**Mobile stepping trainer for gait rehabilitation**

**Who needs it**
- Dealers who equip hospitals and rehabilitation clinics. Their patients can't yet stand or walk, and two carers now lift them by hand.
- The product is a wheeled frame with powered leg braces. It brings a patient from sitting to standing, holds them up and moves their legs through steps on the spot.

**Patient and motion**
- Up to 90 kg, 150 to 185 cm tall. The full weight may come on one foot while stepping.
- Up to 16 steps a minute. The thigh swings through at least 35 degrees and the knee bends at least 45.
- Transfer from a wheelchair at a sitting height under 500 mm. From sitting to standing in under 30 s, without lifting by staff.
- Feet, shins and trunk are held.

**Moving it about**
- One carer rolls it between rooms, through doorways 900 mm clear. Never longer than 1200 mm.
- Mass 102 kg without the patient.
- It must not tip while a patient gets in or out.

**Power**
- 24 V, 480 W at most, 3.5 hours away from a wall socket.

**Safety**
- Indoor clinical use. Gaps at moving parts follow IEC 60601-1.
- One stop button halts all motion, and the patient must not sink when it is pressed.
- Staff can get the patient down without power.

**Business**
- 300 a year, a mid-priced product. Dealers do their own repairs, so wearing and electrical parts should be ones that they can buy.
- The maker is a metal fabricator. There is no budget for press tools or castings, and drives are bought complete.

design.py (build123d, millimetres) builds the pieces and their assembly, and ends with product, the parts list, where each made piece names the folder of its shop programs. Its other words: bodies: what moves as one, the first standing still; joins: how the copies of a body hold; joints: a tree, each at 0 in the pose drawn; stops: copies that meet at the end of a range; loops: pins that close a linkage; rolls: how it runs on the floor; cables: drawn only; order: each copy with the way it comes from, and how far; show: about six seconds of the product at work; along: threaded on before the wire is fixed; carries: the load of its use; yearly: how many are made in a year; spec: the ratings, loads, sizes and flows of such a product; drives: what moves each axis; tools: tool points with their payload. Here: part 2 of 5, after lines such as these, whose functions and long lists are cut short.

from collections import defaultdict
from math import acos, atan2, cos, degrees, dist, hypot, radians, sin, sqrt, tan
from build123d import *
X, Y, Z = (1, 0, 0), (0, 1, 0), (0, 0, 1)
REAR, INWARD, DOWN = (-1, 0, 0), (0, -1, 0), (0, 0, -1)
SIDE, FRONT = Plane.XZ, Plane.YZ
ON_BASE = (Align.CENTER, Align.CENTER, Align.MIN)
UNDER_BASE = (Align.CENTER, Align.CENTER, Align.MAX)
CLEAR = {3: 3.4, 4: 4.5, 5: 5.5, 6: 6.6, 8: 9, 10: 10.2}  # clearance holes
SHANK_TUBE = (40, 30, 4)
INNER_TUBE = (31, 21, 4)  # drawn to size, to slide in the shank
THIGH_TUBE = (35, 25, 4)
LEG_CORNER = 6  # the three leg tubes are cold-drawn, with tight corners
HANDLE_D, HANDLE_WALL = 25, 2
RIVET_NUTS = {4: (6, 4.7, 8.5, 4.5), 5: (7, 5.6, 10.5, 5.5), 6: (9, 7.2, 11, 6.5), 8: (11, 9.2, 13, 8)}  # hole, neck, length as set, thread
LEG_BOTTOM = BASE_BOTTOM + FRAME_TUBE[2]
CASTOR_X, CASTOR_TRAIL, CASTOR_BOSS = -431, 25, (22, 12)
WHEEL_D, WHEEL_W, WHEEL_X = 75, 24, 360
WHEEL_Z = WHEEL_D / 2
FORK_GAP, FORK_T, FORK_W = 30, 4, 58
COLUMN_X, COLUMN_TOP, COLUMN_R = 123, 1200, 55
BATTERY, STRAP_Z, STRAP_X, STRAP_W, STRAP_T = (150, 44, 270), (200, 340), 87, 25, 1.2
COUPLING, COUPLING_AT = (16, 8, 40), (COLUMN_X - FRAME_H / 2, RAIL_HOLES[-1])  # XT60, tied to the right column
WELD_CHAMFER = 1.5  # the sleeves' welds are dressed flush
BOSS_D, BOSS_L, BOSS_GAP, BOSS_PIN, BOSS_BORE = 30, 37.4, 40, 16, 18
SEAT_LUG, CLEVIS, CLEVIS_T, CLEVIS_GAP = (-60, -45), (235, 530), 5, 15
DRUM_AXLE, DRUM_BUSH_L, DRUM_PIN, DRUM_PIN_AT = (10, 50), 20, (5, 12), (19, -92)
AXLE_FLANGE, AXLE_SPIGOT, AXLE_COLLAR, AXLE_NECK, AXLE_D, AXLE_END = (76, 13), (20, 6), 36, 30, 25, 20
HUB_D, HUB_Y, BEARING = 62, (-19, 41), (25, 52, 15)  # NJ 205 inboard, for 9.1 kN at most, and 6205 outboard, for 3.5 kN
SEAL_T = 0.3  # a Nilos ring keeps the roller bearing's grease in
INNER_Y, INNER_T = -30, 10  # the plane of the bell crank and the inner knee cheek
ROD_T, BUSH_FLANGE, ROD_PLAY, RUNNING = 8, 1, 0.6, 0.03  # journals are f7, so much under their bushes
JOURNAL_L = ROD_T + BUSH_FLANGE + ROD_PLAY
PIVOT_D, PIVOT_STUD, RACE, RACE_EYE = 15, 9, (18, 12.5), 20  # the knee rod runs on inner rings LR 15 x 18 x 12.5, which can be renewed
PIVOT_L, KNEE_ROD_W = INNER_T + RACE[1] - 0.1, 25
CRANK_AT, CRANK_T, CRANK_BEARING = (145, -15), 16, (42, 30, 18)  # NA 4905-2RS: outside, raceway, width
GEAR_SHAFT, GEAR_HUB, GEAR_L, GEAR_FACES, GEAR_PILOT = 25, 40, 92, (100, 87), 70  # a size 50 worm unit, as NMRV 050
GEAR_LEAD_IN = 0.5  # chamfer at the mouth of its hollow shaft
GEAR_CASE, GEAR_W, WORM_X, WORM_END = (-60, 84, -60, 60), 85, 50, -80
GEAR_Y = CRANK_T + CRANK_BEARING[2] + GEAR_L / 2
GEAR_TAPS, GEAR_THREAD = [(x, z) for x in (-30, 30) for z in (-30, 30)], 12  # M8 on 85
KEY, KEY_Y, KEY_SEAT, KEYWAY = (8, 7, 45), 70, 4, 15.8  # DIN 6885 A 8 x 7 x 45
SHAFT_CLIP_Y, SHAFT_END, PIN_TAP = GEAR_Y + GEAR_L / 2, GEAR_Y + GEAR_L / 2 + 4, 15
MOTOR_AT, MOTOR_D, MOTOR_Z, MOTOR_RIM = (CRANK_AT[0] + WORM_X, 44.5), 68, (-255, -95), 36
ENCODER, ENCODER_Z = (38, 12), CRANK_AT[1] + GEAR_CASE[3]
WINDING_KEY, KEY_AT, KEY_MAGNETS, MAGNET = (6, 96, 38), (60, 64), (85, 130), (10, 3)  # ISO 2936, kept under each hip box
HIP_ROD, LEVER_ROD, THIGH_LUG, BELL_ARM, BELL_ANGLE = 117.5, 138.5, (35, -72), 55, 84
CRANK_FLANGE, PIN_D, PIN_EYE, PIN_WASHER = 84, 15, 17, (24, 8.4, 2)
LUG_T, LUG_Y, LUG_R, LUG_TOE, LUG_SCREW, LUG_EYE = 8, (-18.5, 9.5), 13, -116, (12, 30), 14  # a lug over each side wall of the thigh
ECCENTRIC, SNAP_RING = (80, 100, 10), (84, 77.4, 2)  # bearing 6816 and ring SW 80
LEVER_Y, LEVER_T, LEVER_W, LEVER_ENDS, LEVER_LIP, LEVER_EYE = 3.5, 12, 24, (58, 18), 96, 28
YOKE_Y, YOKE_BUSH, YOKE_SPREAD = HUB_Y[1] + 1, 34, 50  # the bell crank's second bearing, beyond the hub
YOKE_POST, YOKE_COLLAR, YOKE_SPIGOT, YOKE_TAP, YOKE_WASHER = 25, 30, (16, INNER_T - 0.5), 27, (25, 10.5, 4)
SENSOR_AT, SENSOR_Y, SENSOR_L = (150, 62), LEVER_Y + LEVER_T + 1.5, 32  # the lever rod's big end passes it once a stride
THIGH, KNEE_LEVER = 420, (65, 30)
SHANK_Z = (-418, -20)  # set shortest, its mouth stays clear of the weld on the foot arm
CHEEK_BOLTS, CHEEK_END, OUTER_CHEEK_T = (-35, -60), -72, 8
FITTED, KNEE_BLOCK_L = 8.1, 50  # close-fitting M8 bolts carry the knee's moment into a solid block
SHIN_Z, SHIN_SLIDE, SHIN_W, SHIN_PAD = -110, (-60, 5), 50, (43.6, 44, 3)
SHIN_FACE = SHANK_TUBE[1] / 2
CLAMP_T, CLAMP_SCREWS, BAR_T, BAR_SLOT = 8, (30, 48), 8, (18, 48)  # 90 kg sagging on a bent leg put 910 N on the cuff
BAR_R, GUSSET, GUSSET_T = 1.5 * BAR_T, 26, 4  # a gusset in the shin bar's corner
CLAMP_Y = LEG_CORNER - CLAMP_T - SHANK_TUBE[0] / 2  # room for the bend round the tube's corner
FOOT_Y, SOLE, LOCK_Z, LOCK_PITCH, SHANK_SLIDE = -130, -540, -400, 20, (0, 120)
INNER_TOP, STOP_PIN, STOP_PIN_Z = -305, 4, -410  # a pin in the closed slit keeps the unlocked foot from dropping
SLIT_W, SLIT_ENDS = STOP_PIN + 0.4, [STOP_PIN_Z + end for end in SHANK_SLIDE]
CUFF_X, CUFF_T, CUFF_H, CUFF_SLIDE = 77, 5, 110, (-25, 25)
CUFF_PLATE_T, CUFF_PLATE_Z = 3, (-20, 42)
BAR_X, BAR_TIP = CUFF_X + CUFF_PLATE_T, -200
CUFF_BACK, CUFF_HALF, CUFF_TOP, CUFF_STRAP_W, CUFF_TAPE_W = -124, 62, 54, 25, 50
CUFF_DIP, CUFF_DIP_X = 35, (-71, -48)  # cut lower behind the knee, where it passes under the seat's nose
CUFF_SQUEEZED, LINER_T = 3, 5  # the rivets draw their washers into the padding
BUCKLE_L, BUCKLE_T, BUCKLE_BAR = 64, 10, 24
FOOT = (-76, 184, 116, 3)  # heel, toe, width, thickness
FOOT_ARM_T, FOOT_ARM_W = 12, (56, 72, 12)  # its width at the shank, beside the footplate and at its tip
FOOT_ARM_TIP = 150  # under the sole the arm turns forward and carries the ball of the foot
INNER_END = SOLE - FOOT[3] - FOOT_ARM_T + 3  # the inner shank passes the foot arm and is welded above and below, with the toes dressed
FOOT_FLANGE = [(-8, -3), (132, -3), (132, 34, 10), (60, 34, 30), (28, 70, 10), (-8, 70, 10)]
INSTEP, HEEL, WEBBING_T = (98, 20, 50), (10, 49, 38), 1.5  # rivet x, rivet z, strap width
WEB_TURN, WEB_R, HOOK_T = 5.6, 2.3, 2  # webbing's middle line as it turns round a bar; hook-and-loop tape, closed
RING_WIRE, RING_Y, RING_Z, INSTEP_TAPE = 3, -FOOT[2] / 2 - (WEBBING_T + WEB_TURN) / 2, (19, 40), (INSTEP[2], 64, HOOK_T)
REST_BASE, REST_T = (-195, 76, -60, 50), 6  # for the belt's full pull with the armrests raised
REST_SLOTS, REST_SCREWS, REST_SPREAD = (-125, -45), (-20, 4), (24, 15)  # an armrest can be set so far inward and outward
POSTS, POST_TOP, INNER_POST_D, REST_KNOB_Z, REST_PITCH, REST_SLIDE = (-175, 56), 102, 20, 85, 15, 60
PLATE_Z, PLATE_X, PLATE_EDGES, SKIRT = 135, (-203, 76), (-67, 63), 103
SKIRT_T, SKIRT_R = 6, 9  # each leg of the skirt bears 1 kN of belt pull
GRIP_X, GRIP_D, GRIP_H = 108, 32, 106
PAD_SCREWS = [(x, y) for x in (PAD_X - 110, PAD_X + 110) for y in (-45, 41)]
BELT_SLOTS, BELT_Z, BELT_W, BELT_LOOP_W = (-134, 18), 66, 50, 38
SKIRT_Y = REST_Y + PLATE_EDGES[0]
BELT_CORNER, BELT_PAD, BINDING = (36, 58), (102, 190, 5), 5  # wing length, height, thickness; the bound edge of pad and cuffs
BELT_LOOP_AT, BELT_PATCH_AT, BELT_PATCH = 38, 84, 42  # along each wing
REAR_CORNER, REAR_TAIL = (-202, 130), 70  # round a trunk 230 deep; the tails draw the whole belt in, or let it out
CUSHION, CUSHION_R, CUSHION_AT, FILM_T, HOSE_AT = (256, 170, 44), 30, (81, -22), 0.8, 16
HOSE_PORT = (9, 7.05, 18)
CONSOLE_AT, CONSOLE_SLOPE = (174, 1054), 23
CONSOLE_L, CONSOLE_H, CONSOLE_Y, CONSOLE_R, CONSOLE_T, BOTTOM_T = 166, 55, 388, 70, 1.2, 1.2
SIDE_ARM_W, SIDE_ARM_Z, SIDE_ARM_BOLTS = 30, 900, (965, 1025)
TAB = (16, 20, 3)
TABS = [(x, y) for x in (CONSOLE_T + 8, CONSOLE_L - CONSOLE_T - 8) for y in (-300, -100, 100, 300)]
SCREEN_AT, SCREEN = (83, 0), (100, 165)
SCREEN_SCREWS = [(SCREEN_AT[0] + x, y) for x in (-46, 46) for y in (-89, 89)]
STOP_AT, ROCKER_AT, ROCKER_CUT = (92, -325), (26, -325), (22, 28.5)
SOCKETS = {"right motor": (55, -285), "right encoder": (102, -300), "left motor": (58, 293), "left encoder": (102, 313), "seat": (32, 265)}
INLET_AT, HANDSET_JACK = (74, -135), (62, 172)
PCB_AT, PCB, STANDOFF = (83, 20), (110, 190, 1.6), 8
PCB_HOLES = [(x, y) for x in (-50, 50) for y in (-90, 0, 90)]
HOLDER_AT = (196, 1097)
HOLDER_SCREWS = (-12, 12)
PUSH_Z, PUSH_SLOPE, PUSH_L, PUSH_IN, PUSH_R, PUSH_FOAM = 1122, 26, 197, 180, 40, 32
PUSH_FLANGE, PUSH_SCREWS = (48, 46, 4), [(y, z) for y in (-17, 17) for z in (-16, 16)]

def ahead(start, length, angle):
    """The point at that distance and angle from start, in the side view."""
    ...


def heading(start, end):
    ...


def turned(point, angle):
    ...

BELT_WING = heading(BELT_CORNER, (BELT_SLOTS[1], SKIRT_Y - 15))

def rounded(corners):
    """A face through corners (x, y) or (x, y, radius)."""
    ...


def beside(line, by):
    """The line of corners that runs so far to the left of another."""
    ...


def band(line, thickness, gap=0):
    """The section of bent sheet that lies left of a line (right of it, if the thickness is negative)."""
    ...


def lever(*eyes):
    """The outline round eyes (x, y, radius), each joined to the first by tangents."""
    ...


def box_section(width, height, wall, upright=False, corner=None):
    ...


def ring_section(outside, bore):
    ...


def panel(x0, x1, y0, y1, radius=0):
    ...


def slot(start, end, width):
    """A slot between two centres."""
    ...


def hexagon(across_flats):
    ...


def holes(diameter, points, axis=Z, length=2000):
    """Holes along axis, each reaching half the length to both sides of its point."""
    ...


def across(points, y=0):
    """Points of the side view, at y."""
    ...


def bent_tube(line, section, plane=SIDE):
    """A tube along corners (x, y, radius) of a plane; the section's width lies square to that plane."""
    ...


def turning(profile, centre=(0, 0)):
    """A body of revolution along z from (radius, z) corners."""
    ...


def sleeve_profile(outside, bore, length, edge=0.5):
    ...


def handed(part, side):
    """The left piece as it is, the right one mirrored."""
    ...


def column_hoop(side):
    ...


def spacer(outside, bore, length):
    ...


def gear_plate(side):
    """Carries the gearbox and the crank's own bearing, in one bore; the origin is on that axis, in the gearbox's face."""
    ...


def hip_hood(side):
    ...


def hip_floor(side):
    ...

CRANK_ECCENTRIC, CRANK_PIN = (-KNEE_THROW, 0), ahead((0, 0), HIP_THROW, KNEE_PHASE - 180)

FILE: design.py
def crank_shaft_profile():
    journal, shaft, seat = (GEAR_SHAFT + 0.01) / 2, GEAR_SHAFT / 2 - 0.01, CRANK_T + CRANK_BEARING[2]  # k5 in the bearing, h6 in the gearbox
    return [(0, CRANK_T - 1), (journal, CRANK_T - 1), (journal, seat), (shaft, seat + 1),
            (shaft, SHAFT_CLIP_Y), (11.95, SHAFT_CLIP_Y), (11.95, SHAFT_CLIP_Y + 1.3), (shaft, SHAFT_CLIP_Y + 1.3),  # DIN 471 groove
            (shaft, SHAFT_END - 1), (shaft - 1, SHAFT_END), (0, SHAFT_END)]


def eccentric_profile():
    seat, groove, flange = (ECCENTRIC[0] + 0.01) / 2, SNAP_RING[1] / 2, CRANK_FLANGE / 2  # seat k5
    land, shoulder = LEVER_Y - SNAP_RING[2] - 0.2, LEVER_Y + ECCENTRIC[2]
    return [(0, 0), (seat - 0.4, 0), (seat, 0.4), (seat, land), (groove, land), (groove, LEVER_Y), (seat, LEVER_Y), (seat, shoulder), (flange, shoulder), (flange, CRANK_T), (0, CRANK_T)]


def crank_pin_profile():
    journal = (PIN_D - RUNNING) / 2
    return [(0, -JOURNAL_L), (journal - 0.4, -JOURNAL_L), (journal, 0.4 - JOURNAL_L), (journal, 0), (0, 0)]


KEY_ENDS = [KEY_Y + end * (KEY[2] - KEY[0]) / 2 for end in (-1, 1)]


def key_face():
    """The floor of the key's seat."""
    return FRONT.offset(GEAR_SHAFT / 2 - KEY_SEAT) * slot(*[(0, z) for z in KEY_ENDS], KEY[0])


def crank_piece(side):
    """Shaft, knee eccentric and hip pin in one piece, which fixes the knee's timing; z runs outward from its inner face."""
    with BuildPart() as part:
        for centre, profile in ((CRANK_ECCENTRIC, eccentric_profile()), ((0, 0), crank_shaft_profile()), (CRANK_PIN, crank_pin_profile())):
            turning(profile, centre)
        holes(8, [(*CRANK_PIN, -JOURNAL_L)], length=2 * PIN_TAP)
        extrude(key_face(), KEY[1], mode=Mode.SUBTRACT)
    return handed(part.part, side)


def pivot_pin_profile():
    """z runs from the welded end, which is dressed flush with its plate. The pin is solid, and 4.8 kN bend it at 80 MPa."""
    seat, end = PIVOT_D / 2 - 0.01, PIVOT_L + PIVOT_STUD
    return [(0, 0), (seat - WELD_CHAMFER, 0), (seat, WELD_CHAMFER), (seat, PIVOT_L - 0.4), (seat - 0.4, PIVOT_L), (4, PIVOT_L), (4, end - 0.8), (3.2, end), (0, end)]  # M8


def make_pivot_pin():
    with BuildPart() as pin:
        turning(pivot_pin_profile())
    return pin.part


def make_hip_rod():
    with BuildPart() as rod:
        extrude(SIDE * lever((0, 0, 14), (HIP_ROD, 0, 12.5)), ROD_T / 2, both=True)
        holes(PIN_EYE, [(0, 0, 0)], Y)
        holes(LUG_EYE, [(HIP_ROD, 0, 0)], Y)
    return rod.part


LEVER_SEAT = ECCENTRIC[1] - 0.02  # M7


def make_lever_rod():
    """Its big end runs on the eccentric, close to the gearbox; z runs outward."""
    with BuildPart() as rod:
        with BuildSketch() as outline:
            Circle(LEVER_ENDS[0])
            Rectangle(LEVER_ROD, LEVER_W, align=(Align.MIN, Align.CENTER))
            with Locations((LEVER_ROD, 0)):
                Circle(LEVER_ENDS[1])
            fillet(outline.vertices().filter_by(lambda corner: abs(abs(corner.Y) - LEVER_W / 2) < 0.01), 20)
        extrude(amount=LEVER_T)
        holes(LEVER_LIP, [(0, 0, 0)])
        holes(LEVER_SEAT, [(0, 0, 0)], length=2 * ECCENTRIC[2])
        holes(LEVER_EYE, [(LEVER_ROD, 0, 0)])
    return rod.part


def make_knee_rod():
    with BuildPart() as rod:
        with BuildSketch(SIDE) as outline:
            Rectangle(THIGH, KNEE_ROD_W, align=(Align.MIN, Align.CENTER))
            with Locations((0, 0), (THIGH, 0)):
                Circle(RACE_EYE / 2 + 5)
            fillet(outline.vertices().filter_by(lambda corner: abs(abs(corner.Y) - KNEE_ROD_W / 2) < 0.01), 40)
        extrude(amount=ROD_T / 2, both=True)
        holes(RACE_EYE, [(0, 0, 0), (THIGH, 0, 0)], Y)
    return rod.part


YOKE_POSTS = [ahead((0, 0), BELL_ARM, BELL_ANGLE + turn) for turn in (0, YOKE_SPREAD)]
YOKE_CLIP_Y = LEVER_Y - ROD_PLAY


def yoke_outline(hub):
    """Bell crank, two posts and yoke arm straddle the hub on bushes 72 apart; the lever rod pulls between them, on the first post."""
    eyes = [(*post, YOKE_POST / 2 + 1.5) for post in YOKE_POSTS]
    return [lever((0, 0, hub), *eyes), lever(*eyes), rounded([(0, 0), *YOKE_POSTS])]


def make_yoke_arm():
    with BuildPart() as arm:
        with BuildSketch(SIDE):
            add(yoke_outline(23))
        extrude(amount=INNER_T / 2, both=True)
        holes(YOKE_BUSH, [(0, 0, 0)], Y)
        holes(YOKE_SPIGOT[0], across(YOKE_POSTS), Y)
    return arm.part


def make_bell_crank():
    with BuildPart() as bell:
        with BuildSketch(SIDE):
            add([*yoke_outline(20), lever((0, 0, 20), (*KNEE_LEVER, 15)), rounded([(0, 0), KNEE_LEVER, YOKE_POSTS[0]])])
        extrude(amount=INNER_T / 2, both=True)
        holes(23, [(0, 0, 0)], Y)
        holes(YOKE_SPIGOT[0], across(YOKE_POSTS), Y)
        holes(PIVOT_D, across([KNEE_LEVER]), Y)
    return bell.part


def yoke_post_profile():
    """z runs outward from the leg's middle plane."""
    journal, spigot, collar = (YOKE_POST - RUNNING) / 2, YOKE_SPIGOT[0] / 2 - 0.01, YOKE_COLLAR / 2
    inner, step = INNER_Y + INNER_T, LEVER_Y + LEVER_T + ROD_PLAY
    start, end = inner - YOKE_SPIGOT[1], YOKE_Y + YOKE_SPIGOT[1]
    return [(0, start), (spigot - 0.5, start), (spigot, start + 0.5), (spigot, inner), (journal - 0.3, inner), (journal, inner + 0.3),
            (journal, YOKE_CLIP_Y - 1.3), (11.95, YOKE_CLIP_Y - 1.3), (11.95, YOKE_CLIP_Y), (journal, YOKE_CLIP_Y),  # DIN 471 groove
            (journal, step), (collar, step), (collar, YOKE_Y), (spigot, YOKE_Y), (spigot, end - 0.5), (spigot - 0.5, end), (0, end)]


def make_yoke_post():
    profile = yoke_post_profile()
    with BuildPart() as post:
        turning(profile)
        holes(10, [(0, 0, profile[end][1]) for end in (0, -1)], length=2 * YOKE_TAP)
    return post.part


# Leg

THIGH_CUT = (-THIGH + 6, -24)


def make_thigh():
    with BuildPart() as thigh:
        extrude(Plane.XY.offset(THIGH_CUT[0]) * box_section(*THIGH_TUBE, upright=True, corner=LEG_CORNER), THIGH_CUT[1] - THIGH_CUT[0])
        holes(HUB_D, [(0, 0, 0)], Y)
        holes(BOSS_D, [(0, 0, -THIGH)], Y)
        holes(3, [(THIGH_TUBE[1] / 2, 0, 40 - THIGH)], X, 10)  # vent
    return thigh.part


def thigh_lug(bore, pin=False):
    """Two of them hold the hip rod in double shear; each is welded along a side wall of the thigh and to the hub, and its toe is ground to run out."""
    root, (x, z) = THIGH_TUBE[1] / 2, THIGH_LUG
    with BuildPart() as lug:
        with BuildSketch(SIDE):
            add(rounded([(root, 0), (root, LUG_TOE), (root + 1, LUG_TOE), (root + 8, LUG_TOE + 16, 25), (x + LUG_R, z - 10, LUG_R), (x + LUG_R, z + 4, LUG_R), (root + 5, 0)]))
            Circle(HUB_D / 2, mode=Mode.SUBTRACT)
        extrude(amount=LUG_T / 2, both=True)
        holes(bore, across([THIGH_LUG]), Y)
        if pin:
            holes(DRUM_PIN[0], across([DRUM_PIN_AT]), Y)
    return lug.part


def make_thigh_lug():
    return thigh_lug(LUG_SCREW[0])


def make_outer_thigh_lug():
    return thigh_lug(10, pin=True)  # M10


def make_inner_cheek():
    x, z = KNEE_LEVER
    outline = [(-19, CHEEK_END, 8), (17, CHEEK_END, 8), (17, z - 19, 26), (x + 17, z - 19, 14), (x + 17, z + 17, 14), (-19, z + 17, 32)]
    with BuildPart() as cheek:
        extrude(SIDE * rounded(outline), INNER_T / 2, both=True)
        holes(BOSS_PIN, [(0, 0, 0)], Y)
        holes(FITTED, [(0, 0, z) for z in CHEEK_BOLTS], Y)
        holes(PIVOT_D, across([KNEE_LEVER]), Y)
    return cheek.part


def make_outer_cheek():
    with BuildPart() as cheek:
        extrude(SIDE * rounded([(-15, CHEEK_END, 6), (15, CHEEK_END, 6), (15, 20, 14), (-15, 20, 14)]), OUTER_CHEEK_T / 2, both=True)
        holes(BOSS_PIN, [(0, 0, 0)], Y)
        holes(FITTED, [(0, 0, z) for z in CHEEK_BOLTS], Y)
    return cheek.part


def make_outer_shank():
    with BuildPart() as shank:
        extrude(Plane.XY.offset(SHANK_Z[0]) * box_section(*SHANK_TUBE, upright=True, corner=LEG_CORNER), SHANK_Z[1] - SHANK_Z[0])
        holes(FITTED, [(0, 0, z) for z in CHEEK_BOLTS], Y)
        holes(CLEAR[6], [(0, 0, LOCK_Z)], X)
        extrude(FRONT * slot(*[(0, SHIN_Z + end) for end in SHIN_SLIDE], 6.4), SHANK_TUBE[1], both=True, mode=Mode.SUBTRACT)
        extrude(SIDE * slot(*[(0, z) for z in SLIT_ENDS], SLIT_W), SHANK_TUBE[0], both=True, mode=Mode.SUBTRACT)  # lets the cam bolt squeeze the inner tube
    return shank.part


KNEE_BLOCK = (SHANK_TUBE[1] - 2 * SHANK_TUBE[2] - 0.4, SHANK_TUBE[0] - 2 * SHANK_TUBE[2] - 0.4, 2.5)
KNEE_BLOCK_TOP = SHANK_Z[1] - 2


def make_knee_block():
    depth, width, corner = KNEE_BLOCK
    with BuildPart() as block:
        extrude(Plane.XY.offset(KNEE_BLOCK_TOP) * panel(-depth / 2, depth / 2, -width / 2, width / 2, corner), -KNEE_BLOCK_L)
        holes(FITTED, [(0, 0, z) for z in CHEEK_BOLTS], Y)
    return block.part


def make_inner_shank():
    with BuildPart() as shank:
        extrude(Plane.XY.offset(INNER_END) * box_section(*INNER_TUBE, upright=True, corner=LEG_CORNER), INNER_TOP - INNER_END)
        holes(6.2, [(0, 0, LOCK_Z - step) for step in range(SHANK_SLIDE[0], SHANK_SLIDE[1] + 1, LOCK_PITCH)], X)
        holes(STOP_PIN, [(0, 0, STOP_PIN_Z)], Y)
    return shank.part


LOCK_BOSS = (14, 8)


def make_lock_boss():
    with BuildPart() as boss:
        turning(sleeve_profile(LOCK_BOSS[0], 6, LOCK_BOSS[1], 0.3))  # M6
    return boss.part


def make_foot_arm():
    """The origin is on the shank's axis."""
    (neck, wide, narrow), (width, depth, _) = FOOT_ARM_W, INNER_TUBE
    half = [(neck / 2, neck / 2, 10), (neck / 2, -34, 12), (wide / 2, -44, 8)]
    tongue = [(wide / 2, FOOT_Y + narrow, 20), (FOOT_ARM_TIP, FOOT_Y + narrow / 2, 5), (FOOT_ARM_TIP, FOOT_Y - narrow / 2, 5), (0, FOOT_Y - narrow / 2, 20), (-wide / 2, FOOT_Y + FOOT[2] / 2, 20)]
    with BuildPart() as arm:
        with BuildSketch():
            add(rounded(half + tongue + [(-x, *rest) for x, *rest in half[::-1]]))
            RectangleRounded(depth + 0.2, width + 0.2, LEG_CORNER, mode=Mode.SUBTRACT)
        extrude(amount=FOOT_ARM_T / 2, both=True)
    return arm.part


def make_footplate():
    """The origin is on the sole, over the foot arm."""
    heel, toe, width, thickness = FOOT
    half, flat = width / 2, width / 2 - 2 * thickness
    with BuildPart() as plate:
        extrude(FRONT.offset(heel) * band([(-half, 80), (-half, -thickness, 2 * thickness), (half, -thickness, 2 * thickness), (half, 80)], thickness), toe - heel)
        extrude(SIDE * rounded(FOOT_FLANGE), width, both=True, mode=Mode.INTERSECT)
        extrude(rounded([(heel, -flat, 48), (toe, -flat, 24), (toe, flat, 24), (heel, flat, 48)]), -thickness)
        holes(4.2, across([INSTEP[:2], HEEL[:2]]), Y)
    return plate.part


def webbing(line):
    return band(line, WEBBING_T, -WEBBING_T / 2)


def make_instep_strap():
    """Riveted at the outer side; it passes the ring, is drawn tight and closes on itself."""
    side, turn, low, high = (FOOT[2] + WEBBING_T) / 2, RING_Y - WEB_R, RING_Z[1] - WEB_TURN / 2, RING_Z[1] + WEB_TURN / 2
    closed = low + WEBBING_T + HOOK_T
    with BuildPart() as strap:
        extrude(FRONT * webbing([(side, -12), (side, low, 22), (turn, low, WEB_R), (turn, high, WEB_R), (turn + 12, high, 6), (turn + 22, closed, 6), (side + 6, closed)]), INSTEP[2] / 2, both=True)
        holes(4.2, [(0, 0, 0)], Y)
    return strap.part


def make_heel_strap():
    half = FOOT[2] / 2
    with BuildPart() as strap:
        extrude(band([(12, -half), (-48, -half, 28), (-48, half, 28), (12, half)], WEBBING_T), HEEL[2] / 2, both=True)
        holes(4.2, [(0, 0, 0)], Y)
    return strap.part


def make_shin_clamp():
    with BuildPart() as clamp:
        extrude(band([(68, CLAMP_Y), (-SHIN_FACE, CLAMP_Y, CLAMP_T), (-SHIN_FACE, 16)], CLAMP_T), SHIN_W / 2, both=True)
        fillet(clamp.edges().filter_by(Axis.X).group_by(Axis.Y)[-1], 6)
        holes(CLEAR[6], [(0, 0, 0)], X)
        holes(CLEAR[6], [(x, 0, 0) for x in CLAMP_SCREWS], Y)
    return clamp.part


def make_shin_pad():
    """Spreads the cam bolt's force over the slotted wall; the clamp bears on its edge, so that neither can turn."""
    width, height, thickness = SHIN_PAD
    with BuildPart() as pad:
        extrude(FRONT * panel(-width / 2, width / 2, -height / 2, height / 2, 4), thickness)
        holes(CLEAR[6], [(0, 0, 0)], X)
    return pad.part


BAR_Y = CLAMP_Y - CLAMP_T - BAR_T


def make_shin_bar():
    half = SHIN_W / 2
    with BuildPart() as bar:
        extrude(band([(BAR_SLOT[0] - 12, BAR_Y), (BAR_X, BAR_Y, BAR_R), (BAR_X, BAR_TIP - 5)], BAR_T), half, both=True)
        extrude(FRONT * rounded([(0, -half), (0, half), (BAR_TIP + 22, half, 10), (BAR_TIP - 3, 0, 7), (BAR_TIP + 22, -half, 10)]), 2 * BAR_X, mode=Mode.INTERSECT)
        extrude(FRONT * slot(*[(FOOT_Y + end, 0) for end in CUFF_SLIDE], 6.4), 2 * BAR_X, mode=Mode.SUBTRACT)
        extrude(SIDE * slot(*[(x, 0) for x in BAR_SLOT], CLEAR[6]), 40, mode=Mode.SUBTRACT)  # sets the cuff forward, for a thicker leg
    return bar.part


def make_shin_gusset():
    """Lies in the shin bar's corner, flush with its top edge; the origin is that corner."""
    with BuildPart() as gusset:
        extrude(rounded([(0, 0, BAR_R), (0, -GUSSET), (-2, -GUSSET), (-GUSSET, -2), (-GUSSET, 0)]), GUSSET_T / 2, both=True)
    return gusset.part


FLAP_X = CUFF_BACK - HOOK_T - CUFF_T  # the cuff opens behind the calf, where its ends overlap on hook-and-loop tape
FLAP_CORNER, CUFF_BUCKLE_X = (FLAP_X, 37, 55), FLAP_X - BUCKLE_T / 2
CUFF_FRONT, CUFF_SHOULDER = [(0, -22, 15), (0, 22, 15)], -24
CUFF_LINE = [ahead(FLAP_CORNER, 24, 45), FLAP_CORNER, (FLAP_X, -CUFF_HALF, 48), (CUFF_SHOULDER, -CUFF_HALF, 30), *CUFF_FRONT, (CUFF_SHOULDER, CUFF_HALF, 30), (CUFF_BACK, CUFF_HALF, 48), (CUFF_BACK, -14)]
CUFF_EDGE = [(FLAP_X - CUFF_T, CUFF_TOP - CUFF_DIP), (CUFF_DIP_X[0], CUFF_TOP - CUFF_DIP, 6), (CUFF_DIP_X[1], CUFF_TOP, 11), (CUFF_T, CUFF_TOP)]
CUFF_WING = heading(CUFF_FRONT[1], (CUFF_SHOULDER, CUFF_HALF))
CUFF_RIVET = (*ahead(CUFF_FRONT[1], 19, CUFF_WING), 28)


def cuff_rivet_holes():
    x, y, z = CUFF_RIVET
    for s in (-1, 1):
        holes(4.2, [(x, s * y, z)], (sin(radians(CUFF_WING)), -s * cos(radians(CUFF_WING)), 0), 30)


def make_cuff_plate():
    """The origin is on its hollow side, at the wing knob."""
    x, y = ahead(CUFF_FRONT[1], 29, CUFF_WING)
    with BuildPart() as plate:
        extrude(Plane.XY.offset(CUFF_PLATE_Z[0]) * band([(x, -y), *CUFF_FRONT, (x, y)], -CUFF_PLATE_T), CUFF_PLATE_Z[1] - CUFF_PLATE_Z[0])
        fillet(plate.edges().filter_by(lambda edge: abs(edge.length - CUFF_PLATE_T) < 0.01 and abs(edge.center().Y) > y), 6)
        holes(6, [(0, 0, 0)], X)
        cuff_rivet_holes()
    return plate.part


def make_cuff_key():
    """Rides on the shin bar's edge, so that the cuff can't turn."""
    with BuildPart() as key:
        extrude(panel(-4, 4, -11, 11, 2), BAR_T)
    return key.part


def make_cuff():
    with BuildPart() as cuff:
        extrude(Plane.XY.offset(CUFF_TOP - BINDING) * band(CUFF_LINE, CUFF_T), 2 * BINDING - CUFF_H)
        extrude(SIDE * rounded([*beside(CUFF_EDGE, -BINDING), (CUFF_EDGE[-1][0], -CUFF_H), (CUFF_EDGE[0][0], -CUFF_H)]), 2 * CUFF_HALF, both=True, mode=Mode.INTERSECT)
        cuff_rivet_holes()
    return cuff.part


def make_cuff_liner():
    """Pads the shin and covers the rivets; it is sewn on along its top edge."""
    x, y = ahead(CUFF_FRONT[1], 29, CUFF_WING)
    with BuildPart() as liner:
        extrude(Plane.XY.offset(CUFF_TOP) * band([(x, -y), *CUFF_FRONT, (x, y)], LINER_T, CUFF_T), -CUFF_H)
    return liner.part


def buckle_end(x, tail):
    """Webbing at x that turns round the bar of a buckle's ladder lock; pulling its tail shortens it."""
    return [(x - WEB_TURN, BUCKLE_BAR + tail), (x - WEB_TURN, BUCKLE_BAR - WEB_R, WEB_R), (x, BUCKLE_BAR - WEB_R, WEB_R)]


def make_cuff_strap():
    """One of two, which a buckle joins behind the calf."""
    x, y = CUFF_BUCKLE_X + WEB_TURN / 2, CUFF_HALF + WEBBING_T / 2
    with BuildPart() as strap:
        extrude(webbing([*buckle_end(x, 30), (x, y, 30), (-44, y)]), CUFF_STRAP_W / 2, both=True)
    return strap.part


# Armrests, belts and cushions

PAD_Y = (PAD_SCREWS[0][1] + PAD_SCREWS[1][1]) / 2
POST_BOSS = (12, 9)


def make_rest_base():
    with BuildPart() as base:
        extrude(panel(*REST_BASE, 10), REST_T / 2, both=True)
        for x in REST_SLOTS:
            extrude(slot((x, REST_SCREWS[0] - REST_SPREAD[1]), (x, REST_SCREWS[1] + REST_SPREAD[0]), CLEAR[6]), REST_T, both=True, mode=Mode.SUBTRACT)
    return base.part


def make_outer_post():
    with BuildPart() as post:
        extrude(Plane.XY.offset(REST_T) * ring_section(HANDLE_D, HANDLE_D - 2 * HANDLE_WALL), POST_TOP - REST_T)
        holes(POST_BOSS[0], [(HANDLE_D / 2, 0, REST_KNOB_Z)], X, HANDLE_D)
    return post.part


def make_post_boss():
    with BuildPart() as boss:
        turning(sleeve_profile(POST_BOSS[0] - 0.1, 6, POST_BOSS[1], 0.3))  # M6
    return boss.part

def make_inner_post():
    with BuildPart() as post:
        extrude(Plane.XY.offset(REST_T) * ring_section(INNER_POST_D, INNER_POST_D - 2 * HANDLE_WALL), PLATE_Z - REST_T)
        holes(6.2, [(INNER_POST_D / 2, 0, REST_KNOB_Z - step) for step in range(0, REST_SLIDE + 1, REST_PITCH)], X, INNER_POST_D)
    return post.part


def rest_plate(side):
    """The origin is on its underside. The skirt carries the belts."""
    (rear, front), (inner, outer) = PLATE_X, PLATE_EDGES
    flat, belt, hem = inner + SKIRT_T + SKIRT_R, BELT_Z - PLATE_Z, -20
    legs = BELT_SLOTS[0] - 10, BELT_SLOTS[1] + 10
    skirt = [(rear, -SKIRT_R), (rear, hem, 8), (legs[0], hem, 16), (legs[0], -SKIRT, 6), (legs[1], -SKIRT, 6), (legs[1], hem, 16), (front, hem, 8), (front, -SKIRT_R)]
    top = [(rear, flat), (front, flat), (front, -21, 8), (GRIP_X + 21, -21, 20), (GRIP_X + 21, 21, 20), (front, 21, 8), (front, outer, 10), (rear, outer, 10)]
    with BuildPart() as plate:
        extrude(rounded(top), SKIRT_T)
        extrude(FRONT.offset(rear) * band([(flat + 1, SKIRT_T), (inner, SKIRT_T, SKIRT_T + SKIRT_R), (inner, -SKIRT_R - 1)], SKIRT_T), front - rear)
        extrude(SIDE.offset(-inner) * rounded(skirt), -SKIRT_T)
        extrude(SIDE * panel(legs[0] + 20, legs[1] - 20, 14 - SKIRT, hem - 1, 14), -2 * inner, mode=Mode.SUBTRACT)  # its top stays clear of the bend
        for x in BELT_SLOTS:
            extrude(SIDE * slot((x, belt - BELT_W / 2 + 1), (x, belt + BELT_W / 2 - 1), 5), -2 * inner, mode=Mode.SUBTRACT)
        holes(CLEAR[6], [(x, y, 0) for x, y in PAD_SCREWS])
        holes(16, [(GRIP_X, 0, 0)])
    return handed(plate.part, side)


def make_grip_tube():
    with BuildPart() as tube:
        extrude(ring_section(HANDLE_D, HANDLE_D - 2 * HANDLE_WALL), GRIP_H - 3)
    return tube.part


def make_belt():
    """One length. From the pad it runs out through each skirt's front slot, along the skirt and in through the rear slot, to the buckle behind the patient."""
    (rear, front), near, far = BELT_SLOTS, SKIRT_Y - 15, SKIRT_Y + SKIRT_T + WEBBING_T / 2
    left = [(*BELT_CORNER, 40), (front, near, 10), (front, far, WEB_R), (rear, far, WEB_R), (rear, near, 10), (*REAR_CORNER, 40), *buckle_end(REAR_CORNER[0], REAR_TAIL)[::-1]]
    with BuildPart() as belt:
        extrude(webbing([(x, -y, *radius) for x, y, *radius in left[::-1]] + left), BELT_W / 2, both=True)
    return belt.part


def make_belt_patch():
    """Box-stitched through belt and pad; the origin is on the pad, as the loop's."""
    with BuildPart() as patch:
        extrude(FRONT.offset(WEBBING_T) * panel(-BELT_PATCH / 2, BELT_PATCH / 2, -BELT_W / 2, BELT_W / 2), WEBBING_T)
    return patch.part


def belt_pad_body(inset):
    wing, height, thickness = BELT_PAD
    x, y = ahead(BELT_CORNER, wing - inset, BELT_WING)
    with BuildPart() as pad:
        extrude(band([(x, -y), (BELT_CORNER[0], -BELT_CORNER[1], 40), (*BELT_CORNER, 40), (x, y)], thickness, WEBBING_T / 2), height / 2 - inset, both=True)
        fillet(pad.edges().filter_by(lambda edge: abs(edge.length - thickness) < 0.01 and abs(edge.center().Y) > y - thickness), 86 - inset)
    return pad.part


def make_belt_pad():
    return belt_pad_body(BINDING)


def make_belt_loop():
    """Sewn to the pad above and below the belt; the origin is on the pad, x points away from the patient."""
    end, clear = BELT_PAD[1] / 2 - 10, BELT_W / 2
    with BuildPart() as loop:
        extrude(SIDE * band([(0, end), (0, clear + 9, 6), (WEBBING_T, clear + 3, 6), (WEBBING_T, -clear - 3, 6), (0, -clear - 9, 6), (0, -end)], WEBBING_T), BELT_LOOP_W / 2, both=True)
    return loop.part


CUSHION_SEAM, SEAM_R = 8, 0.5


def cushion_outline(grow, radius=SEAM_R):
    return panel(-CUSHION[0] / 2 - grow, CUSHION[0] / 2 + grow, -CUSHION[1] / 2 - grow, CUSHION[1] / 2 + grow, radius)


def cushion_room(grow=0):
    with BuildPart() as room:
        extrude(cushion_outline(grow, CUSHION_R + grow), CUSHION[2] + grow, taper=8)
        fillet(room.edges().group_by(Axis.Z)[-1], 18 + grow)
    return room.part


def make_cushion_back():
    with BuildPart() as back:
        extrude(cushion_outline(CUSHION_SEAM), FILM_T)
    return back.part


def make_cushion_front():
    with BuildPart() as front:
        extrude(cushion_outline(CUSHION_SEAM), FILM_T)
        add(cushion_room(FILM_T))
        add(cushion_room(), mode=Mode.SUBTRACT)
        holes(HOSE_PORT[0], [(0, -CUSHION[1] / 2, HOSE_AT)], Y, 30)
    return front.part


# Push handles and console

PUSH_LINE = [(-10, 0), (PUSH_L, 0, PUSH_R), (PUSH_L, -PUSH_IN)]
PUSH_PLANE = Plane.XY.rotated((0, -PUSH_SLOPE, 0))


def push_handle(side):
    with BuildPart() as handle:
        bent_tube(PUSH_LINE, ring_section(HANDLE_D, HANDLE_D - 2 * HANDLE_WALL), PUSH_PLANE)
        split(bisect_by=FRONT)
    return handed(handle.part, side)


def make_push_flange():
    width, height, thickness = PUSH_FLANGE
    with BuildPart() as flange:
        extrude(FRONT * panel(-width / 2, width / 2, -height / 2, height / 2, 6), thickness)
        holes(CLEAR[5], [(0, y, z) for y, z in PUSH_SCREWS], X)
    return flange.part


def console_outline(inset=0):
    rear, front, half = inset, CONSOLE_L - inset, CONSOLE_Y - inset
    return [(rear, -half), (front, -half, CONSOLE_R - inset), (front, half, CONSOLE_R - inset), (rear, half)]


def make_console_top():
    with BuildPart() as top:
        extrude(rounded(console_outline()), CONSOLE_T)
        with Locations(SCREEN_AT):
            Box(SCREEN[0] + 1, SCREEN[1] + 1, 10, mode=Mode.SUBTRACT)
        with Locations(ROCKER_AT):
            Box(*ROCKER_CUT, 10, mode=Mode.SUBTRACT)
        holes(16.2, [(*STOP_AT, 0)])
        holes(4.2, [(x, y, 0) for x, y in SCREEN_SCREWS])
    return top.part


HOLDER_HOLES = [turned((HOLDER_AT[0] + x - CONSOLE_AT[0], HOLDER_AT[1] - CONSOLE_AT[1]), -CONSOLE_SLOPE) for x in HOLDER_SCREWS]


def make_console_rim():
    with BuildPart() as rim:
        extrude(band(console_outline(), CONSOLE_T), CONSOLE_H - CONSOLE_T)
        holes(RIVET_NUTS[4][0], across(HOLDER_HOLES, CONSOLE_Y), Y, 10)
    return rim.part


def make_console_back():
    with BuildPart() as back:
        Box(CONSOLE_T, 2 * (CONSOLE_Y - CONSOLE_T), CONSOLE_H - CONSOLE_T, align=(Align.MIN, Align.CENTER, Align.MIN))
    return back.part


def make_console_tab():
    with BuildPart() as tab:
        Box(*TAB, align=ON_BASE)
        holes(4, [(0, 0, 0)])
    return tab.part


def make_console_bottom():
    with BuildPart() as bottom:
        extrude(rounded(console_outline(CONSOLE_T + 0.5)), BOTTOM_T)
        holes(CLEAR[4], [(x, y, 0) for x, y in TABS])
        holes(16.2, [(x, y, 0) for x, y in SOCKETS.values()])
        holes(20.2, [(*INLET_AT, 0)])
        holes(12.2, [(*HANDSET_JACK, 0)])
        holes(4.2, [(PCB_AT[0] + x, PCB_AT[1] + y, 0) for x, y in PCB_HOLES])
    return bottom.part


ARM_PEAK = ahead(CONSOLE_AT, CONSOLE_H, 90 + CONSOLE_SLOPE)
ARM_SHOULDER = (COLUMN_X, ARM_PEAK[1] - (ARM_PEAK[0] - COLUMN_X) * tan(radians(CONSOLE_SLOPE)), 30)
ARM_HEEL = (CONSOLE_AT[0], SIDE_ARM_Z, 35)


def make_arm_cheek():
    with BuildPart() as cheek:
        extrude(SIDE * rounded([(COLUMN_X, SIDE_ARM_Z), ARM_HEEL, CONSOLE_AT, ARM_PEAK, ARM_SHOULDER]), CONSOLE_T / 2, both=True)
    return cheek.part


def arm_strip(line):
    with BuildPart() as strip:
        extrude(SIDE * band(line, CONSOLE_T), SIDE_ARM_W / 2 - CONSOLE_T, both=True)
        holes(CLEAR[8], [(0, 0, z) for z in SIDE_ARM_BOLTS], X)
    return strip.part


def make_arm_back():
    return arm_strip([ARM_PEAK, ARM_SHOULDER, (COLUMN_X, SIDE_ARM_Z)])


def make_arm_front():
    return arm_strip([(COLUMN_X + CONSOLE_T, SIDE_ARM_Z), ARM_HEEL, (CONSOLE_AT[0], CONSOLE_AT[1] - 1)])


ARM_SPACER = (14, 10, CONSOLE_AT[0] - COLUMN_X - 2 * CONSOLE_T)


def make_arm_spacer():
    return spacer(*ARM_SPACER)


def make_control_board():
    with BuildPart() as board:
        extrude(panel(-PCB[0] / 2, PCB[0] / 2, -PCB[1] / 2, PCB[1] / 2), PCB[2])
        holes(3.2, [(x, y, 0) for x, y in PCB_HOLES])
    return board.part


# Left and right pieces


def make_left_column_hoop():
    return column_hoop(1)


def make_right_column_hoop():
    return column_hoop(-1)


def make_left_hip_hood():
    return hip_hood(1)


def make_right_hip_hood():
    return hip_hood(-1)


def make_left_hip_floor():
    return hip_floor(1)


def make_right_hip_floor():
    return hip_floor(-1)


def make_left_gear_plate():
    return gear_plate(1)


def make_right_gear_plate():
    return gear_plate(-1)


def make_left_crank():
    return crank_piece(1)


def make_right_crank():
    return crank_piece(-1)


def make_left_armrest_plate():
    return rest_plate(1)


def make_right_armrest_plate():
    return rest_plate(-1)


def make_left_push_handle():
    return push_handle(1)


def make_right_push_handle():
    return push_handle(-1)


# Bought parts

BUTTON_HEADS = {4: (7.6, 2.2, 2.5), 5: (9.5, 2.75, 3), 6: (10.5, 3.3, 4), 8: (14, 4.4, 5), 10: (17.5, 5.5, 6)}  # diameter, height, key
WASHER_T, STRAP_WASHER = 1.6, (12, 4.3, 1)
NUTS = {4: (7, 3.2, 5), 6: (10, 5.2, 7), 8: (13, 6.8, 9.2), 10: (16, 8.4, 11.4), 12: (18, 10.8, 14)}  # across flats, hexagon, lock nut's height


def shank_profile(d, length):
    return [(0, -length), (0.4 * d, -length), (d / 2, 0.1 * d - length), (d / 2, 0)]


def key_socket(top, key, depth):
    extrude(Plane.XY.offset(top) * hexagon(key), -depth, mode=Mode.SUBTRACT)


def button_screw(d, length):
    head, height, key = BUTTON_HEADS[d]
    with BuildPart() as screw:
        turning([*shank_profile(d, length), (head / 2, 0), (head / 2, 0.15 * height), (0.45 * head, 0.45 * height), (0.34 * head, 0.8 * height), (0.24 * head, height), (0, height)])
        key_socket(height, key, 0.6 * height)
    return screw.part


def cap_screw(d, length):
    with BuildPart() as screw:
        turning([*shank_profile(d, length), (NUTS[d][0] / 2, 0), (NUTS[d][0] / 2, d, 0.1 * d), (0, d)])
        key_socket(d, 0.75 * d, d / 2)
    return screw.part


def make_pan_screw():
    with BuildPart() as screw:
        turning([*shank_profile(3, 6), (2.8, 0), (2.8, 2.4, 1.3), (0, 2.4)])
        with Locations((0, 0, 2.4)):
            Box(3, 0.7, 2.4, mode=Mode.SUBTRACT)
            Box(0.7, 3, 2.4, mode=Mode.SUBTRACT)
    return screw.part


def cone_screw(length):
    """M6, ISO 4027."""
    with BuildPart() as screw:
        turning([(0, -length), (0.75, -length), (3, 2.25 - length), (3, 0), (0, 0)])
        key_socket(0, 3, 3.5)
    return screw.part


def make_clinch_stud():
    with BuildPart() as stud:
        turning([(0, 0), (3, 0), (3, 19.4), (2.4, 20), (0, 20)])
    return stud.part


def rivet_nut(d):
    hole, neck, length, thread = RIVET_NUTS[d]
    with BuildPart() as nut:
        turning([(neck / 2, 0), (hole / 2, 0), (hole / 2, length), (d / 2, length), (d / 2, length - thread), (neck / 2, length - thread)])
    return nut.part


def shoulder_screw(d, length):
    """ISO 7379; the origin is under the head."""
    thread, end, head, height = {10: (8, 13, 16, 7), 12: (10, 16, 18, 9), 16: (12, 18, 24, 11)}[d]
    with BuildPart() as screw:
        turning([*shank_profile(thread, length + end)[:-1], (thread / 2, -length), (d / 2 - 0.02, -length), (d / 2 - 0.02, 0), (head / 2, 0), (head / 2, height, 0.8), (0, height)])
        key_socket(height, d / 2, height * 0.6)
    return screw.part


def lock_nut(d):
    flats, height, whole = NUTS[d]
    with BuildPart() as nut:
        extrude(hexagon(flats), height)
        Cylinder(0.46 * flats, whole, align=ON_BASE)
        holes(d, [(0, 0, 0)])
    return nut.part


def cap_nut(d):
    radius = 0.475 * NUTS[d][0]
    with BuildPart() as nut:
        extrude(hexagon(NUTS[d][0]), 0.8 * d)
        turning([(0, 0), (radius, 0), (radius, 2 * d, radius - 0.5), (0, 2 * d)])
        holes(d, [(0, 0, 0)], length=2 * {6: 8, 8: 11, 12: 16}[d])
    return nut.part


def ring(outside, bore, height, low=0):
    with BuildPart() as part:
        extrude(Plane.XY.offset(low) * ring_section(outside, bore), height)
    return part.part


def panel_nut(d, flats, height):
    with BuildPart() as nut:
        extrude(hexagon(flats), height)
        holes(d, [(0, 0, 0)])
    return nut.part


def solid_rivet(grip):
    with BuildPart() as rivet:
        turning([(0, -grip - 2.4), (2, -grip - 1.8), (3.5, -grip), (2, -grip), (2, 0), (3.5, 0), (2, 1.8), (0, 2.4)])
    return rivet.part


def make_tee_nut():
    with BuildPart() as nut:
        turning([(3, -7.7), (4, -7.7), (4, 0), (9.5, 0), (9.5, 1.3), (3, 1.3)])
    return nut.part


def flanged_bush(bore, outside, length, flange, thickness=BUSH_FLANGE):
    with BuildPart() as bush:
        turning([(bore / 2, thickness - length), (outside / 2 - 0.4, thickness - length), (outside / 2, thickness - length + 0.8), (outside / 2, 0), (flange / 2, 0), (flange / 2, thickness), (bore / 2, thickness)])
    return bush.part


def circlip(outside, groove, thickness):
    """DIN 471."""
    with BuildPart() as clip:
        extrude(ring_section(outside, groove), thickness)
        extrude(panel(groove / 2 + 0.5, groove / 2 + 4.4, -6, 6, 1.5), thickness)
        extrude(panel(0, outside, -1.5, 1.5), thickness, mode=Mode.SUBTRACT)
        holes(2, [(groove / 2 + 2.4, y, 0) for y in (-3.8, 3.8)])
    return clip.part


def make_snap_ring():
    with BuildPart() as clip:
        add(ring(*SNAP_RING))
        extrude(panel(0, SNAP_RING[0], -3, 3), SNAP_RING[2], mode=Mode.SUBTRACT)
    return clip.part


def make_shaft_cap():
    """Covers the crank's free end; the column's outer cover stands 1 off it, so it can't fall off"""
    bore, top = (GEAR_PILOT - 0.08) / 2, SHAFT_END + 0.8 - GEAR_Y - GEAR_FACES[1] / 2
    with BuildPart() as cap:
        revolve(SIDE * band([(0, top), (bore, top, 1), (bore, 0)], 1.2), Axis.Z)
    return cap.part


def make_grease_ring():
    """Clamped to the bearing's inner ring; its lip runs on the outer one."""
    with BuildPart() as seal:
        revolve(SIDE * band([(AXLE_D / 2, 0), (18, 0), (19.5, 1.5), (22, 1.5), (23.5, 0.1)], SEAL_T), Axis.Z)
    return seal.part


def make_winding_key():
    """Its long arm lies along x, its short one along y."""
    size, long, short = WINDING_KEY
    with BuildPart() as key:
        with BuildLine() as path:
            FilletPolyline((long - size / 2, 0), (0, 0), (0, short - size / 2), radius=1.5 * size)
        sweep(Plane(path.line @ 0, x_dir=Y, z_dir=REAR) * hexagon(size), path.line)
    return key.part


def dowel(d, length, oversize=0.012, edge=0.6):
    with BuildPart() as pin:
        Cylinder((d + oversize) / 2, length, align=ON_BASE)
        chamfer(pin.edges().filter_by(GeomType.CIRCLE), edge)
    return pin.part


def make_key():
    with BuildPart() as key:
        extrude(key_face(), KEY[1])
    return key.part


def tube_plug(width, height, wall):
    with BuildPart() as plug:
        extrude(panel(-width / 2, width / 2, -height / 2, height / 2, 2 * wall), 3)
        chamfer(plug.edges().group_by(Axis.Z)[-1], 1)
        extrude(box_section(width - 2 * wall, height - 2 * wall, wall / 2), -10)
    return plug.part


def star_knob(diameter, d, length):
    hub, grip = 0.4 * diameter, 0.32 * diameter
    with BuildPart() as knob:
        with BuildSketch(Plane.XY.offset(0.8 * hub)) as star:
            Circle(diameter / 2)
            with PolarLocations(0.6 * diameter, 7):
                Circle(0.17 * diameter, mode=Mode.SUBTRACT)
            fillet(star.vertices(), 0.07 * diameter)
        extrude(amount=grip)
        turning([*shank_profile(d, length), (hub / 2, 0), (0.6 * hub, 0.8 * hub), (0, 0.8 * hub)])
    return knob.part


def make_wing_knob():
    with BuildPart() as knob:
        turning([(0, 0), (7, 0), (6, 12), (0, 12)])
        with BuildSketch(Plane.XY.offset(8)):
            Ellipse(19, 6.5)
        extrude(amount=12)
        holes(6, [(0, 0, 0)])
    return knob.part


def cam_bolt(length):
    """A quick-release bolt, closed; its lever lies along +x."""
    with BuildPart() as bolt:
        turning([*shank_profile(6, length), (8, 0), (8, 4), (0, 4)])
        extrude(SIDE * lever((0, 13, 10)), 7, both=True)
        extrude(SIDE * band([(4, 20), (22, 15, 30), (40, 15, 30), (58, 8)], -4), 5, both=True)
        with Locations(Plane((0, 0, 13), z_dir=Y)):
            Cylinder(4, 16)
    return bolt.part


CASTOR_AXLE = (-CASTOR_TRAIL, 0, WHEEL_Z - LEG_BOTTOM + CASTOR_BOSS[1])


def make_castor_head():
    with BuildPart() as head:
        turning([(0, -16), (5, -16), (5, -7), (15, -7), (15, -2), (10, 0), (6, 0), (6, 15), (0, 15)])
    return head.part


def make_castor_fork():
    x, _, z = CASTOR_AXLE
    with BuildPart() as fork:
        extrude(SIDE * lever((x, z, 32), (0, -25, 17)), 21, both=True)
        extrude(SIDE * rounded([(x - 20, z), (10, -30), (10, -12), (x - 20, -12, 8)]), 21, both=True)
        fillet(fork.faces().filter_by(Axis.Y).edges(), 3)
        with Locations((0, 0, -7.1)):
            Cylinder(20, 18, align=UNDER_BASE)
        holes(WHEEL_D + 3, [CASTOR_AXLE], Y, WHEEL_W + 2)
        holes(10.1, [(0, 0, -7)], length=18.2)
        holes(8, [CASTOR_AXLE], Y)
    return fork.part


def make_castor_axle():
    """With a cap at each end."""
    with BuildPart() as axle:
        with Locations(Plane(CASTOR_AXLE, z_dir=Y)):
            Cylinder(4, 42)
            with Locations((0, 0, -21.5), (0, 0, 21.5)):
                Cylinder(14, 1)
    return axle.part


def make_castor_rivet():
    """The head of the brake's pivot."""
    with BuildPart() as rivet:
        turning([(0, 0), (5.5, 0), (5.5, 1, 0.6), (0, 1)])
    return rivet.part


def make_castor_pedal():
    x = CASTOR_AXLE[0] - 20
    with BuildPart() as pedal:
        extrude(SIDE * rounded([(x + 12, -12), (x + 12, -7, 2), (x - 16, -4, 4), (x - 20, -20, 3), (x - 14, -21, 2), (x - 11, -12)]), 13, both=True)
    return pedal.part


def wheel(bore, centre=(0, 0, 0)):
    with BuildPart() as part:
        with Locations(Plane(centre, z_dir=Y)):
            Cylinder(WHEEL_D / 2, WHEEL_W)
        fillet(part.edges().filter_by(GeomType.CIRCLE), 7)
        holes(bore, [centre], Y)
    return part.part


def make_wheel_hub():
    with BuildPart() as hub:
        turning([(4.1, -FORK_GAP / 2), (9, -FORK_GAP / 2), (9, -WHEEL_W / 2 - 0.1), (6, -WHEEL_W / 2 - 0.1), (6, WHEEL_W / 2 + 0.1), (9, WHEEL_W / 2 + 0.1), (9, FORK_GAP / 2), (4.1, FORK_GAP / 2)])
    return hub.part


FIRST_STAGE, WORM_NECK = 26, 56


def gear_case(side):
    """The origin is on the output axis, half way through. A helical stage leads from the motor to the worm, which lies further out."""
    motor = (WORM_X, MOTOR_AT[1] - GEAR_Y)
    with BuildPart() as case:
        extrude(SIDE * panel(*GEAR_CASE, 10), GEAR_W / 2, both=True)
        with Locations(Plane((0, 0, 0), z_dir=Y)):
            Cylinder(GEAR_FACES[0] / 2, GEAR_FACES[1])
            Cylinder(GEAR_PILOT / 2, GEAR_L)
        with Locations((WORM_X, 0, WORM_END)):
            Cylinder(WORM_NECK / 2, GEAR_CASE[2] - WORM_END, align=ON_BASE)
        with BuildSketch(Plane.XY.offset(WORM_END)):
            add(slot((WORM_X, 0), motor, MOTOR_D - 2))
            with Locations(motor):
                Circle(MOTOR_D / 2, mode=Mode.SUBTRACT)
        extrude(amount=-FIRST_STAGE)
        holes(GEAR_HUB + 0.1, [(0, 0, 0)], Y)
        holes(GEAR_HUB + 6.2, [(0, 0, 0)], Y, 30.2)
        holes(8, across(GEAR_TAPS, GEAR_FACES[1] / 2) + across(GEAR_TAPS, -GEAR_FACES[1] / 2), Y, 2 * GEAR_THREAD)
    return handed(case.part, side)


def make_gear_shaft():
    """The hollow output shaft."""
    bore, hub, end = GEAR_SHAFT / 2, GEAR_HUB / 2, GEAR_L / 2
    with BuildPart() as shaft:
        turning([(bore, GEAR_LEAD_IN - end), (bore + GEAR_LEAD_IN, -end), (hub, -end), (hub, -15), (hub + 3, -15), (hub + 3, 15), (hub, 15), (hub, end), (bore, end)])
        extrude(panel(0, KEYWAY, -KEY[0] / 2, KEY[0] / 2), end, both=True, mode=Mode.SUBTRACT)
    return shaft.part


MOTOR_TERMINAL = 33.5


def make_hip_motor():
    length, radius = MOTOR_Z[1] - MOTOR_Z[0], MOTOR_D / 2
    with BuildPart() as motor:
        turning([(0, -length), (radius, -length, 3), (radius, 32 - length), (radius - 0.6, 32.6 - length), (radius, 33.2 - length), (radius, 0), (0, 0)])
        with Locations(Plane((0, 0, 17 - length), z_dir=Y)):
            Cylinder(7, MOTOR_D + 1)  # brush caps
        holes(14, [(0, 0, -length)], length=4)
        key_socket(12 - length, WINDING_KEY[0], 10)  # in the shaft's end, to wind the leg home without power
        extrude(panel(28.5, MOTOR_TERMINAL, -5, 5, 1), 18)  # terminal block
    return motor.part


def make_encoder():
    with BuildPart() as encoder:
        turning([(0, 0), (ENCODER[0] / 2, 0), (ENCODER[0] / 2, ENCODER[1], 2), (0, ENCODER[1])])
    return encoder.part


def make_home_sensor():
    with BuildPart() as sensor:
        turning([(0, 0), (4, 0), (4, SENSOR_L - 2), (2.5, SENSOR_L), (0, SENSOR_L)])
    return sensor.part


ACTUATOR_MOTOR, ACTUATOR_BODY, ACTUATOR_TUBE = (-78, 20), (-23, -105), 123


def make_actuator_housing():
    """The origin is the rear pin; the rod points to -x."""
    with BuildPart() as housing:
        extrude(SIDE * lever((0, 0, 11), (-22, 0, 13)), CLEVIS_GAP / 2 - 0.2, both=True)
        extrude(FRONT.offset(ACTUATOR_BODY[0]) * panel(-22, 22, -26, 24, 14), ACTUATOR_BODY[1] - ACTUATOR_BODY[0])
        with Locations((*ACTUATOR_MOTOR, -28)):
            Cylinder(21, 46, align=ON_BASE)
        holes(CLEAR[10], [(0, 0, 0)], Y)
        holes(20.2, [(ACTUATOR_BODY[1], 0, 0)], X, 140)
    return housing.part


def make_actuator_tube():
    with BuildPart() as tube:
        extrude(FRONT.offset(ACTUATOR_BODY[1]) * panel(-19, 19, -16, 16, 7), -ACTUATOR_TUBE)
        holes(20.2, [(0, 0, 0)], X)
    return tube.part


def make_actuator_motor():
    with BuildPart() as motor:
        turning([(0, -106), (9, -106), (9, -102), (28, -102, 5), (28, 0), (0, 0)])
    return motor.part


def make_release_lever():
    """Held up, it lets the loaded seat sink against the actuator's brake, without power."""
    with BuildPart() as release:
        extrude(SIDE.offset(22) * lever((-45, 0, 7)), 4)
        extrude(SIDE.offset(26) * lever((-45, 0, 8), (-92, 0, 5)), 4)
    return release.part


def make_actuator_rod():
    """The origin is the front pin."""
    with BuildPart() as rod:
        extrude(FRONT.offset(21) * lever((0, 0, 10)), 190)
        extrude(SIDE * lever((0, 0, 10), (22, 0, 6)), CLEVIS_GAP / 2 - 0.2, both=True)
        holes(CLEAR[10], [(0, 0, 0)], Y)
    return rod.part


def make_battery():
    with BuildPart() as pack:
        Box(*BATTERY, align=ON_BASE)
        fillet(pack.edges().filter_by(Axis.Z), 4)
    return pack.part


def tape(*sizes):
    with BuildPart() as strip:
        Box(*sizes)
    return strip.part


def panel_socket(d):
    """The origin is on the panel's inner face; the thread points out, along +z."""
    with BuildPart() as socket:
        turning([(0, -8), (d / 4, -8), (d / 4, -2.5), (d / 2 + 1.5, -2.5), (d / 2 + 1.5, 0), (d / 2, 0), (d / 2, 11.5), (d / 2 - 1.5, 11.5), (d / 2 - 1.5, 2), (0, 2)])
    return socket.part


PLUG_L = 45


def plug_profile(d, length):
    """The screwed ring and barrel of a plug, in its socket's coordinates."""
    return [(0, 3), (d / 2 - 1.6, 3), (d / 2 - 1.6, 11.5), (d / 2, 11.5), (d / 2, 6), (d / 2 + 1.3, 6), (d / 2 + 1.3, 15), (d / 2 - 0.3, 16), (d / 2 - 0.3, length - 8), (d / 2 - 2.5, length - 6), (d / 2 - 2.5, length), (0, length)]


def cable_plug(d, length):
    with BuildPart() as plug:
        turning(plug_profile(d, length))
    return plug.part


def make_power_plug():
    """With its dust cap, which hangs beside it on a tether."""
    with BuildPart() as plug:
        turning(plug_profile(20, PLUG_L + 20))
        with Locations(Plane((-27, -16, 23), z_dir=(1, 0, 1))):
            Cylinder(12, 5)
        with Locations(Plane((-7, -5, 13), z_dir=(-15, -8, 5))):
            Cylinder(1.5, 19, align=ON_BASE)
    return plug.part


def make_handset_plug():
    with BuildPart() as plug:
        turning(plug_profile(12, 32))
        with Locations(Plane((0, 0, 26), z_dir=Y)):
            Cone(5, 3.5, 26, align=ON_BASE)
    return plug.part


def make_fuse_holder():
    with BuildPart() as holder:
        turning([(0, -40), (6.5, -40), (6.5, -12), (8, -12), (8, 0), (10, 0), (10, 3), (7.5, 3), (7.5, 12, 1.5), (0, 12)])
    return holder.part


def make_charger_socket():
    """With its cap on."""
    with BuildPart() as socket:
        turning([(0, -20), (4, -20), (4, -14), (6, -14), (6, 0), (8, 0), (8, 5, 1.5), (0, 5)])
    return socket.part


def make_coupling():
    with BuildPart() as coupling:
        Box(*COUPLING)
        chamfer(coupling.edges().filter_by(Axis.Z).group_by(Axis.X)[0], 2)
        with BuildSketch():
            Rectangle(*COUPLING[:2])
            RectangleRounded(COUPLING[0] - 2, COUPLING[1] - 2, 1.5, mode=Mode.SUBTRACT)
        extrude(amount=2, both=True, mode=Mode.SUBTRACT)
    return coupling.part


def grommet(hole, wall):
    bore, seat, lip = hole / 2 - 3, hole / 2, hole / 2 + 3
    with BuildPart() as part:
        turning([(bore, -wall - 2.5), (lip, -wall - 2.5, 1), (lip, -wall), (seat, -wall), (seat, 0), (lip, 0), (lip, 2.5, 1), (bore, 2.5)])
    return part.part


def make_screen():
    """The origin is the middle of its glass, flush with the console's top."""
    with BuildPart() as screen:
        Box(*SCREEN, STANDOFF, align=UNDER_BASE)
        with Locations((0, 0, -STANDOFF)):
            Box(SCREEN[0] + 4, SCREEN[1] + 25, PCB[2], align=UNDER_BASE)
            Box(70, 120, 8, align=UNDER_BASE)
        Box(86, 154, 1, align=UNDER_BASE, mode=Mode.SUBTRACT)
        holes(3.2, [(x - SCREEN_AT[0], y, 0) for x, y in SCREEN_SCREWS])
    return screen.part


def make_screen_glass():
    with BuildPart() as glass:
        Box(86, 154, 1, align=UNDER_BASE)
    return glass.part


def make_stop_body():
    with BuildPart() as body:
        turning([(0, -32), (7.5, -32), (7.5, -14), (8, -14), (8, 0), (10.5, 0), (10.5, 3), (8, 6), (0, 6)])
    return body.part


def make_stop_head():
    with BuildPart() as head:
        turning([(0, 6), (10, 6), (10, 11), (15, 13), (15, 20, 2), (0, 21)])
    return head.part


def make_rocker_body():
    with BuildPart() as body:
        extrude(panel(-12.5, 12.5, -15.5, 15.5, 2), 2.5)
        Box(ROCKER_CUT[0] - 0.2, ROCKER_CUT[1] - 0.2, 22, align=UNDER_BASE)
        half = ROCKER_CUT[1] / 2
        extrude(FRONT * rounded([(-half - 0.4, -CONSOLE_T), (-half + 0.2, -9), (half - 0.2, -9), (half + 0.4, -CONSOLE_T)]), 4, both=True)  # catches
    return body.part


def make_rocker():
    with BuildPart() as rocker:
        extrude(FRONT * rounded([(-12, 2.5), (12, 2.5), (12, 9, 1), (0, 5.5, 12), (-12, 5, 1)]), 9, both=True)
    return rocker.part


# The handset's origin is on its holder's back, between the screws; z points out
HANDSET, HANDSET_BACK = (-105, 45, 52, 17), 5  # lower end, upper end, width, thickness
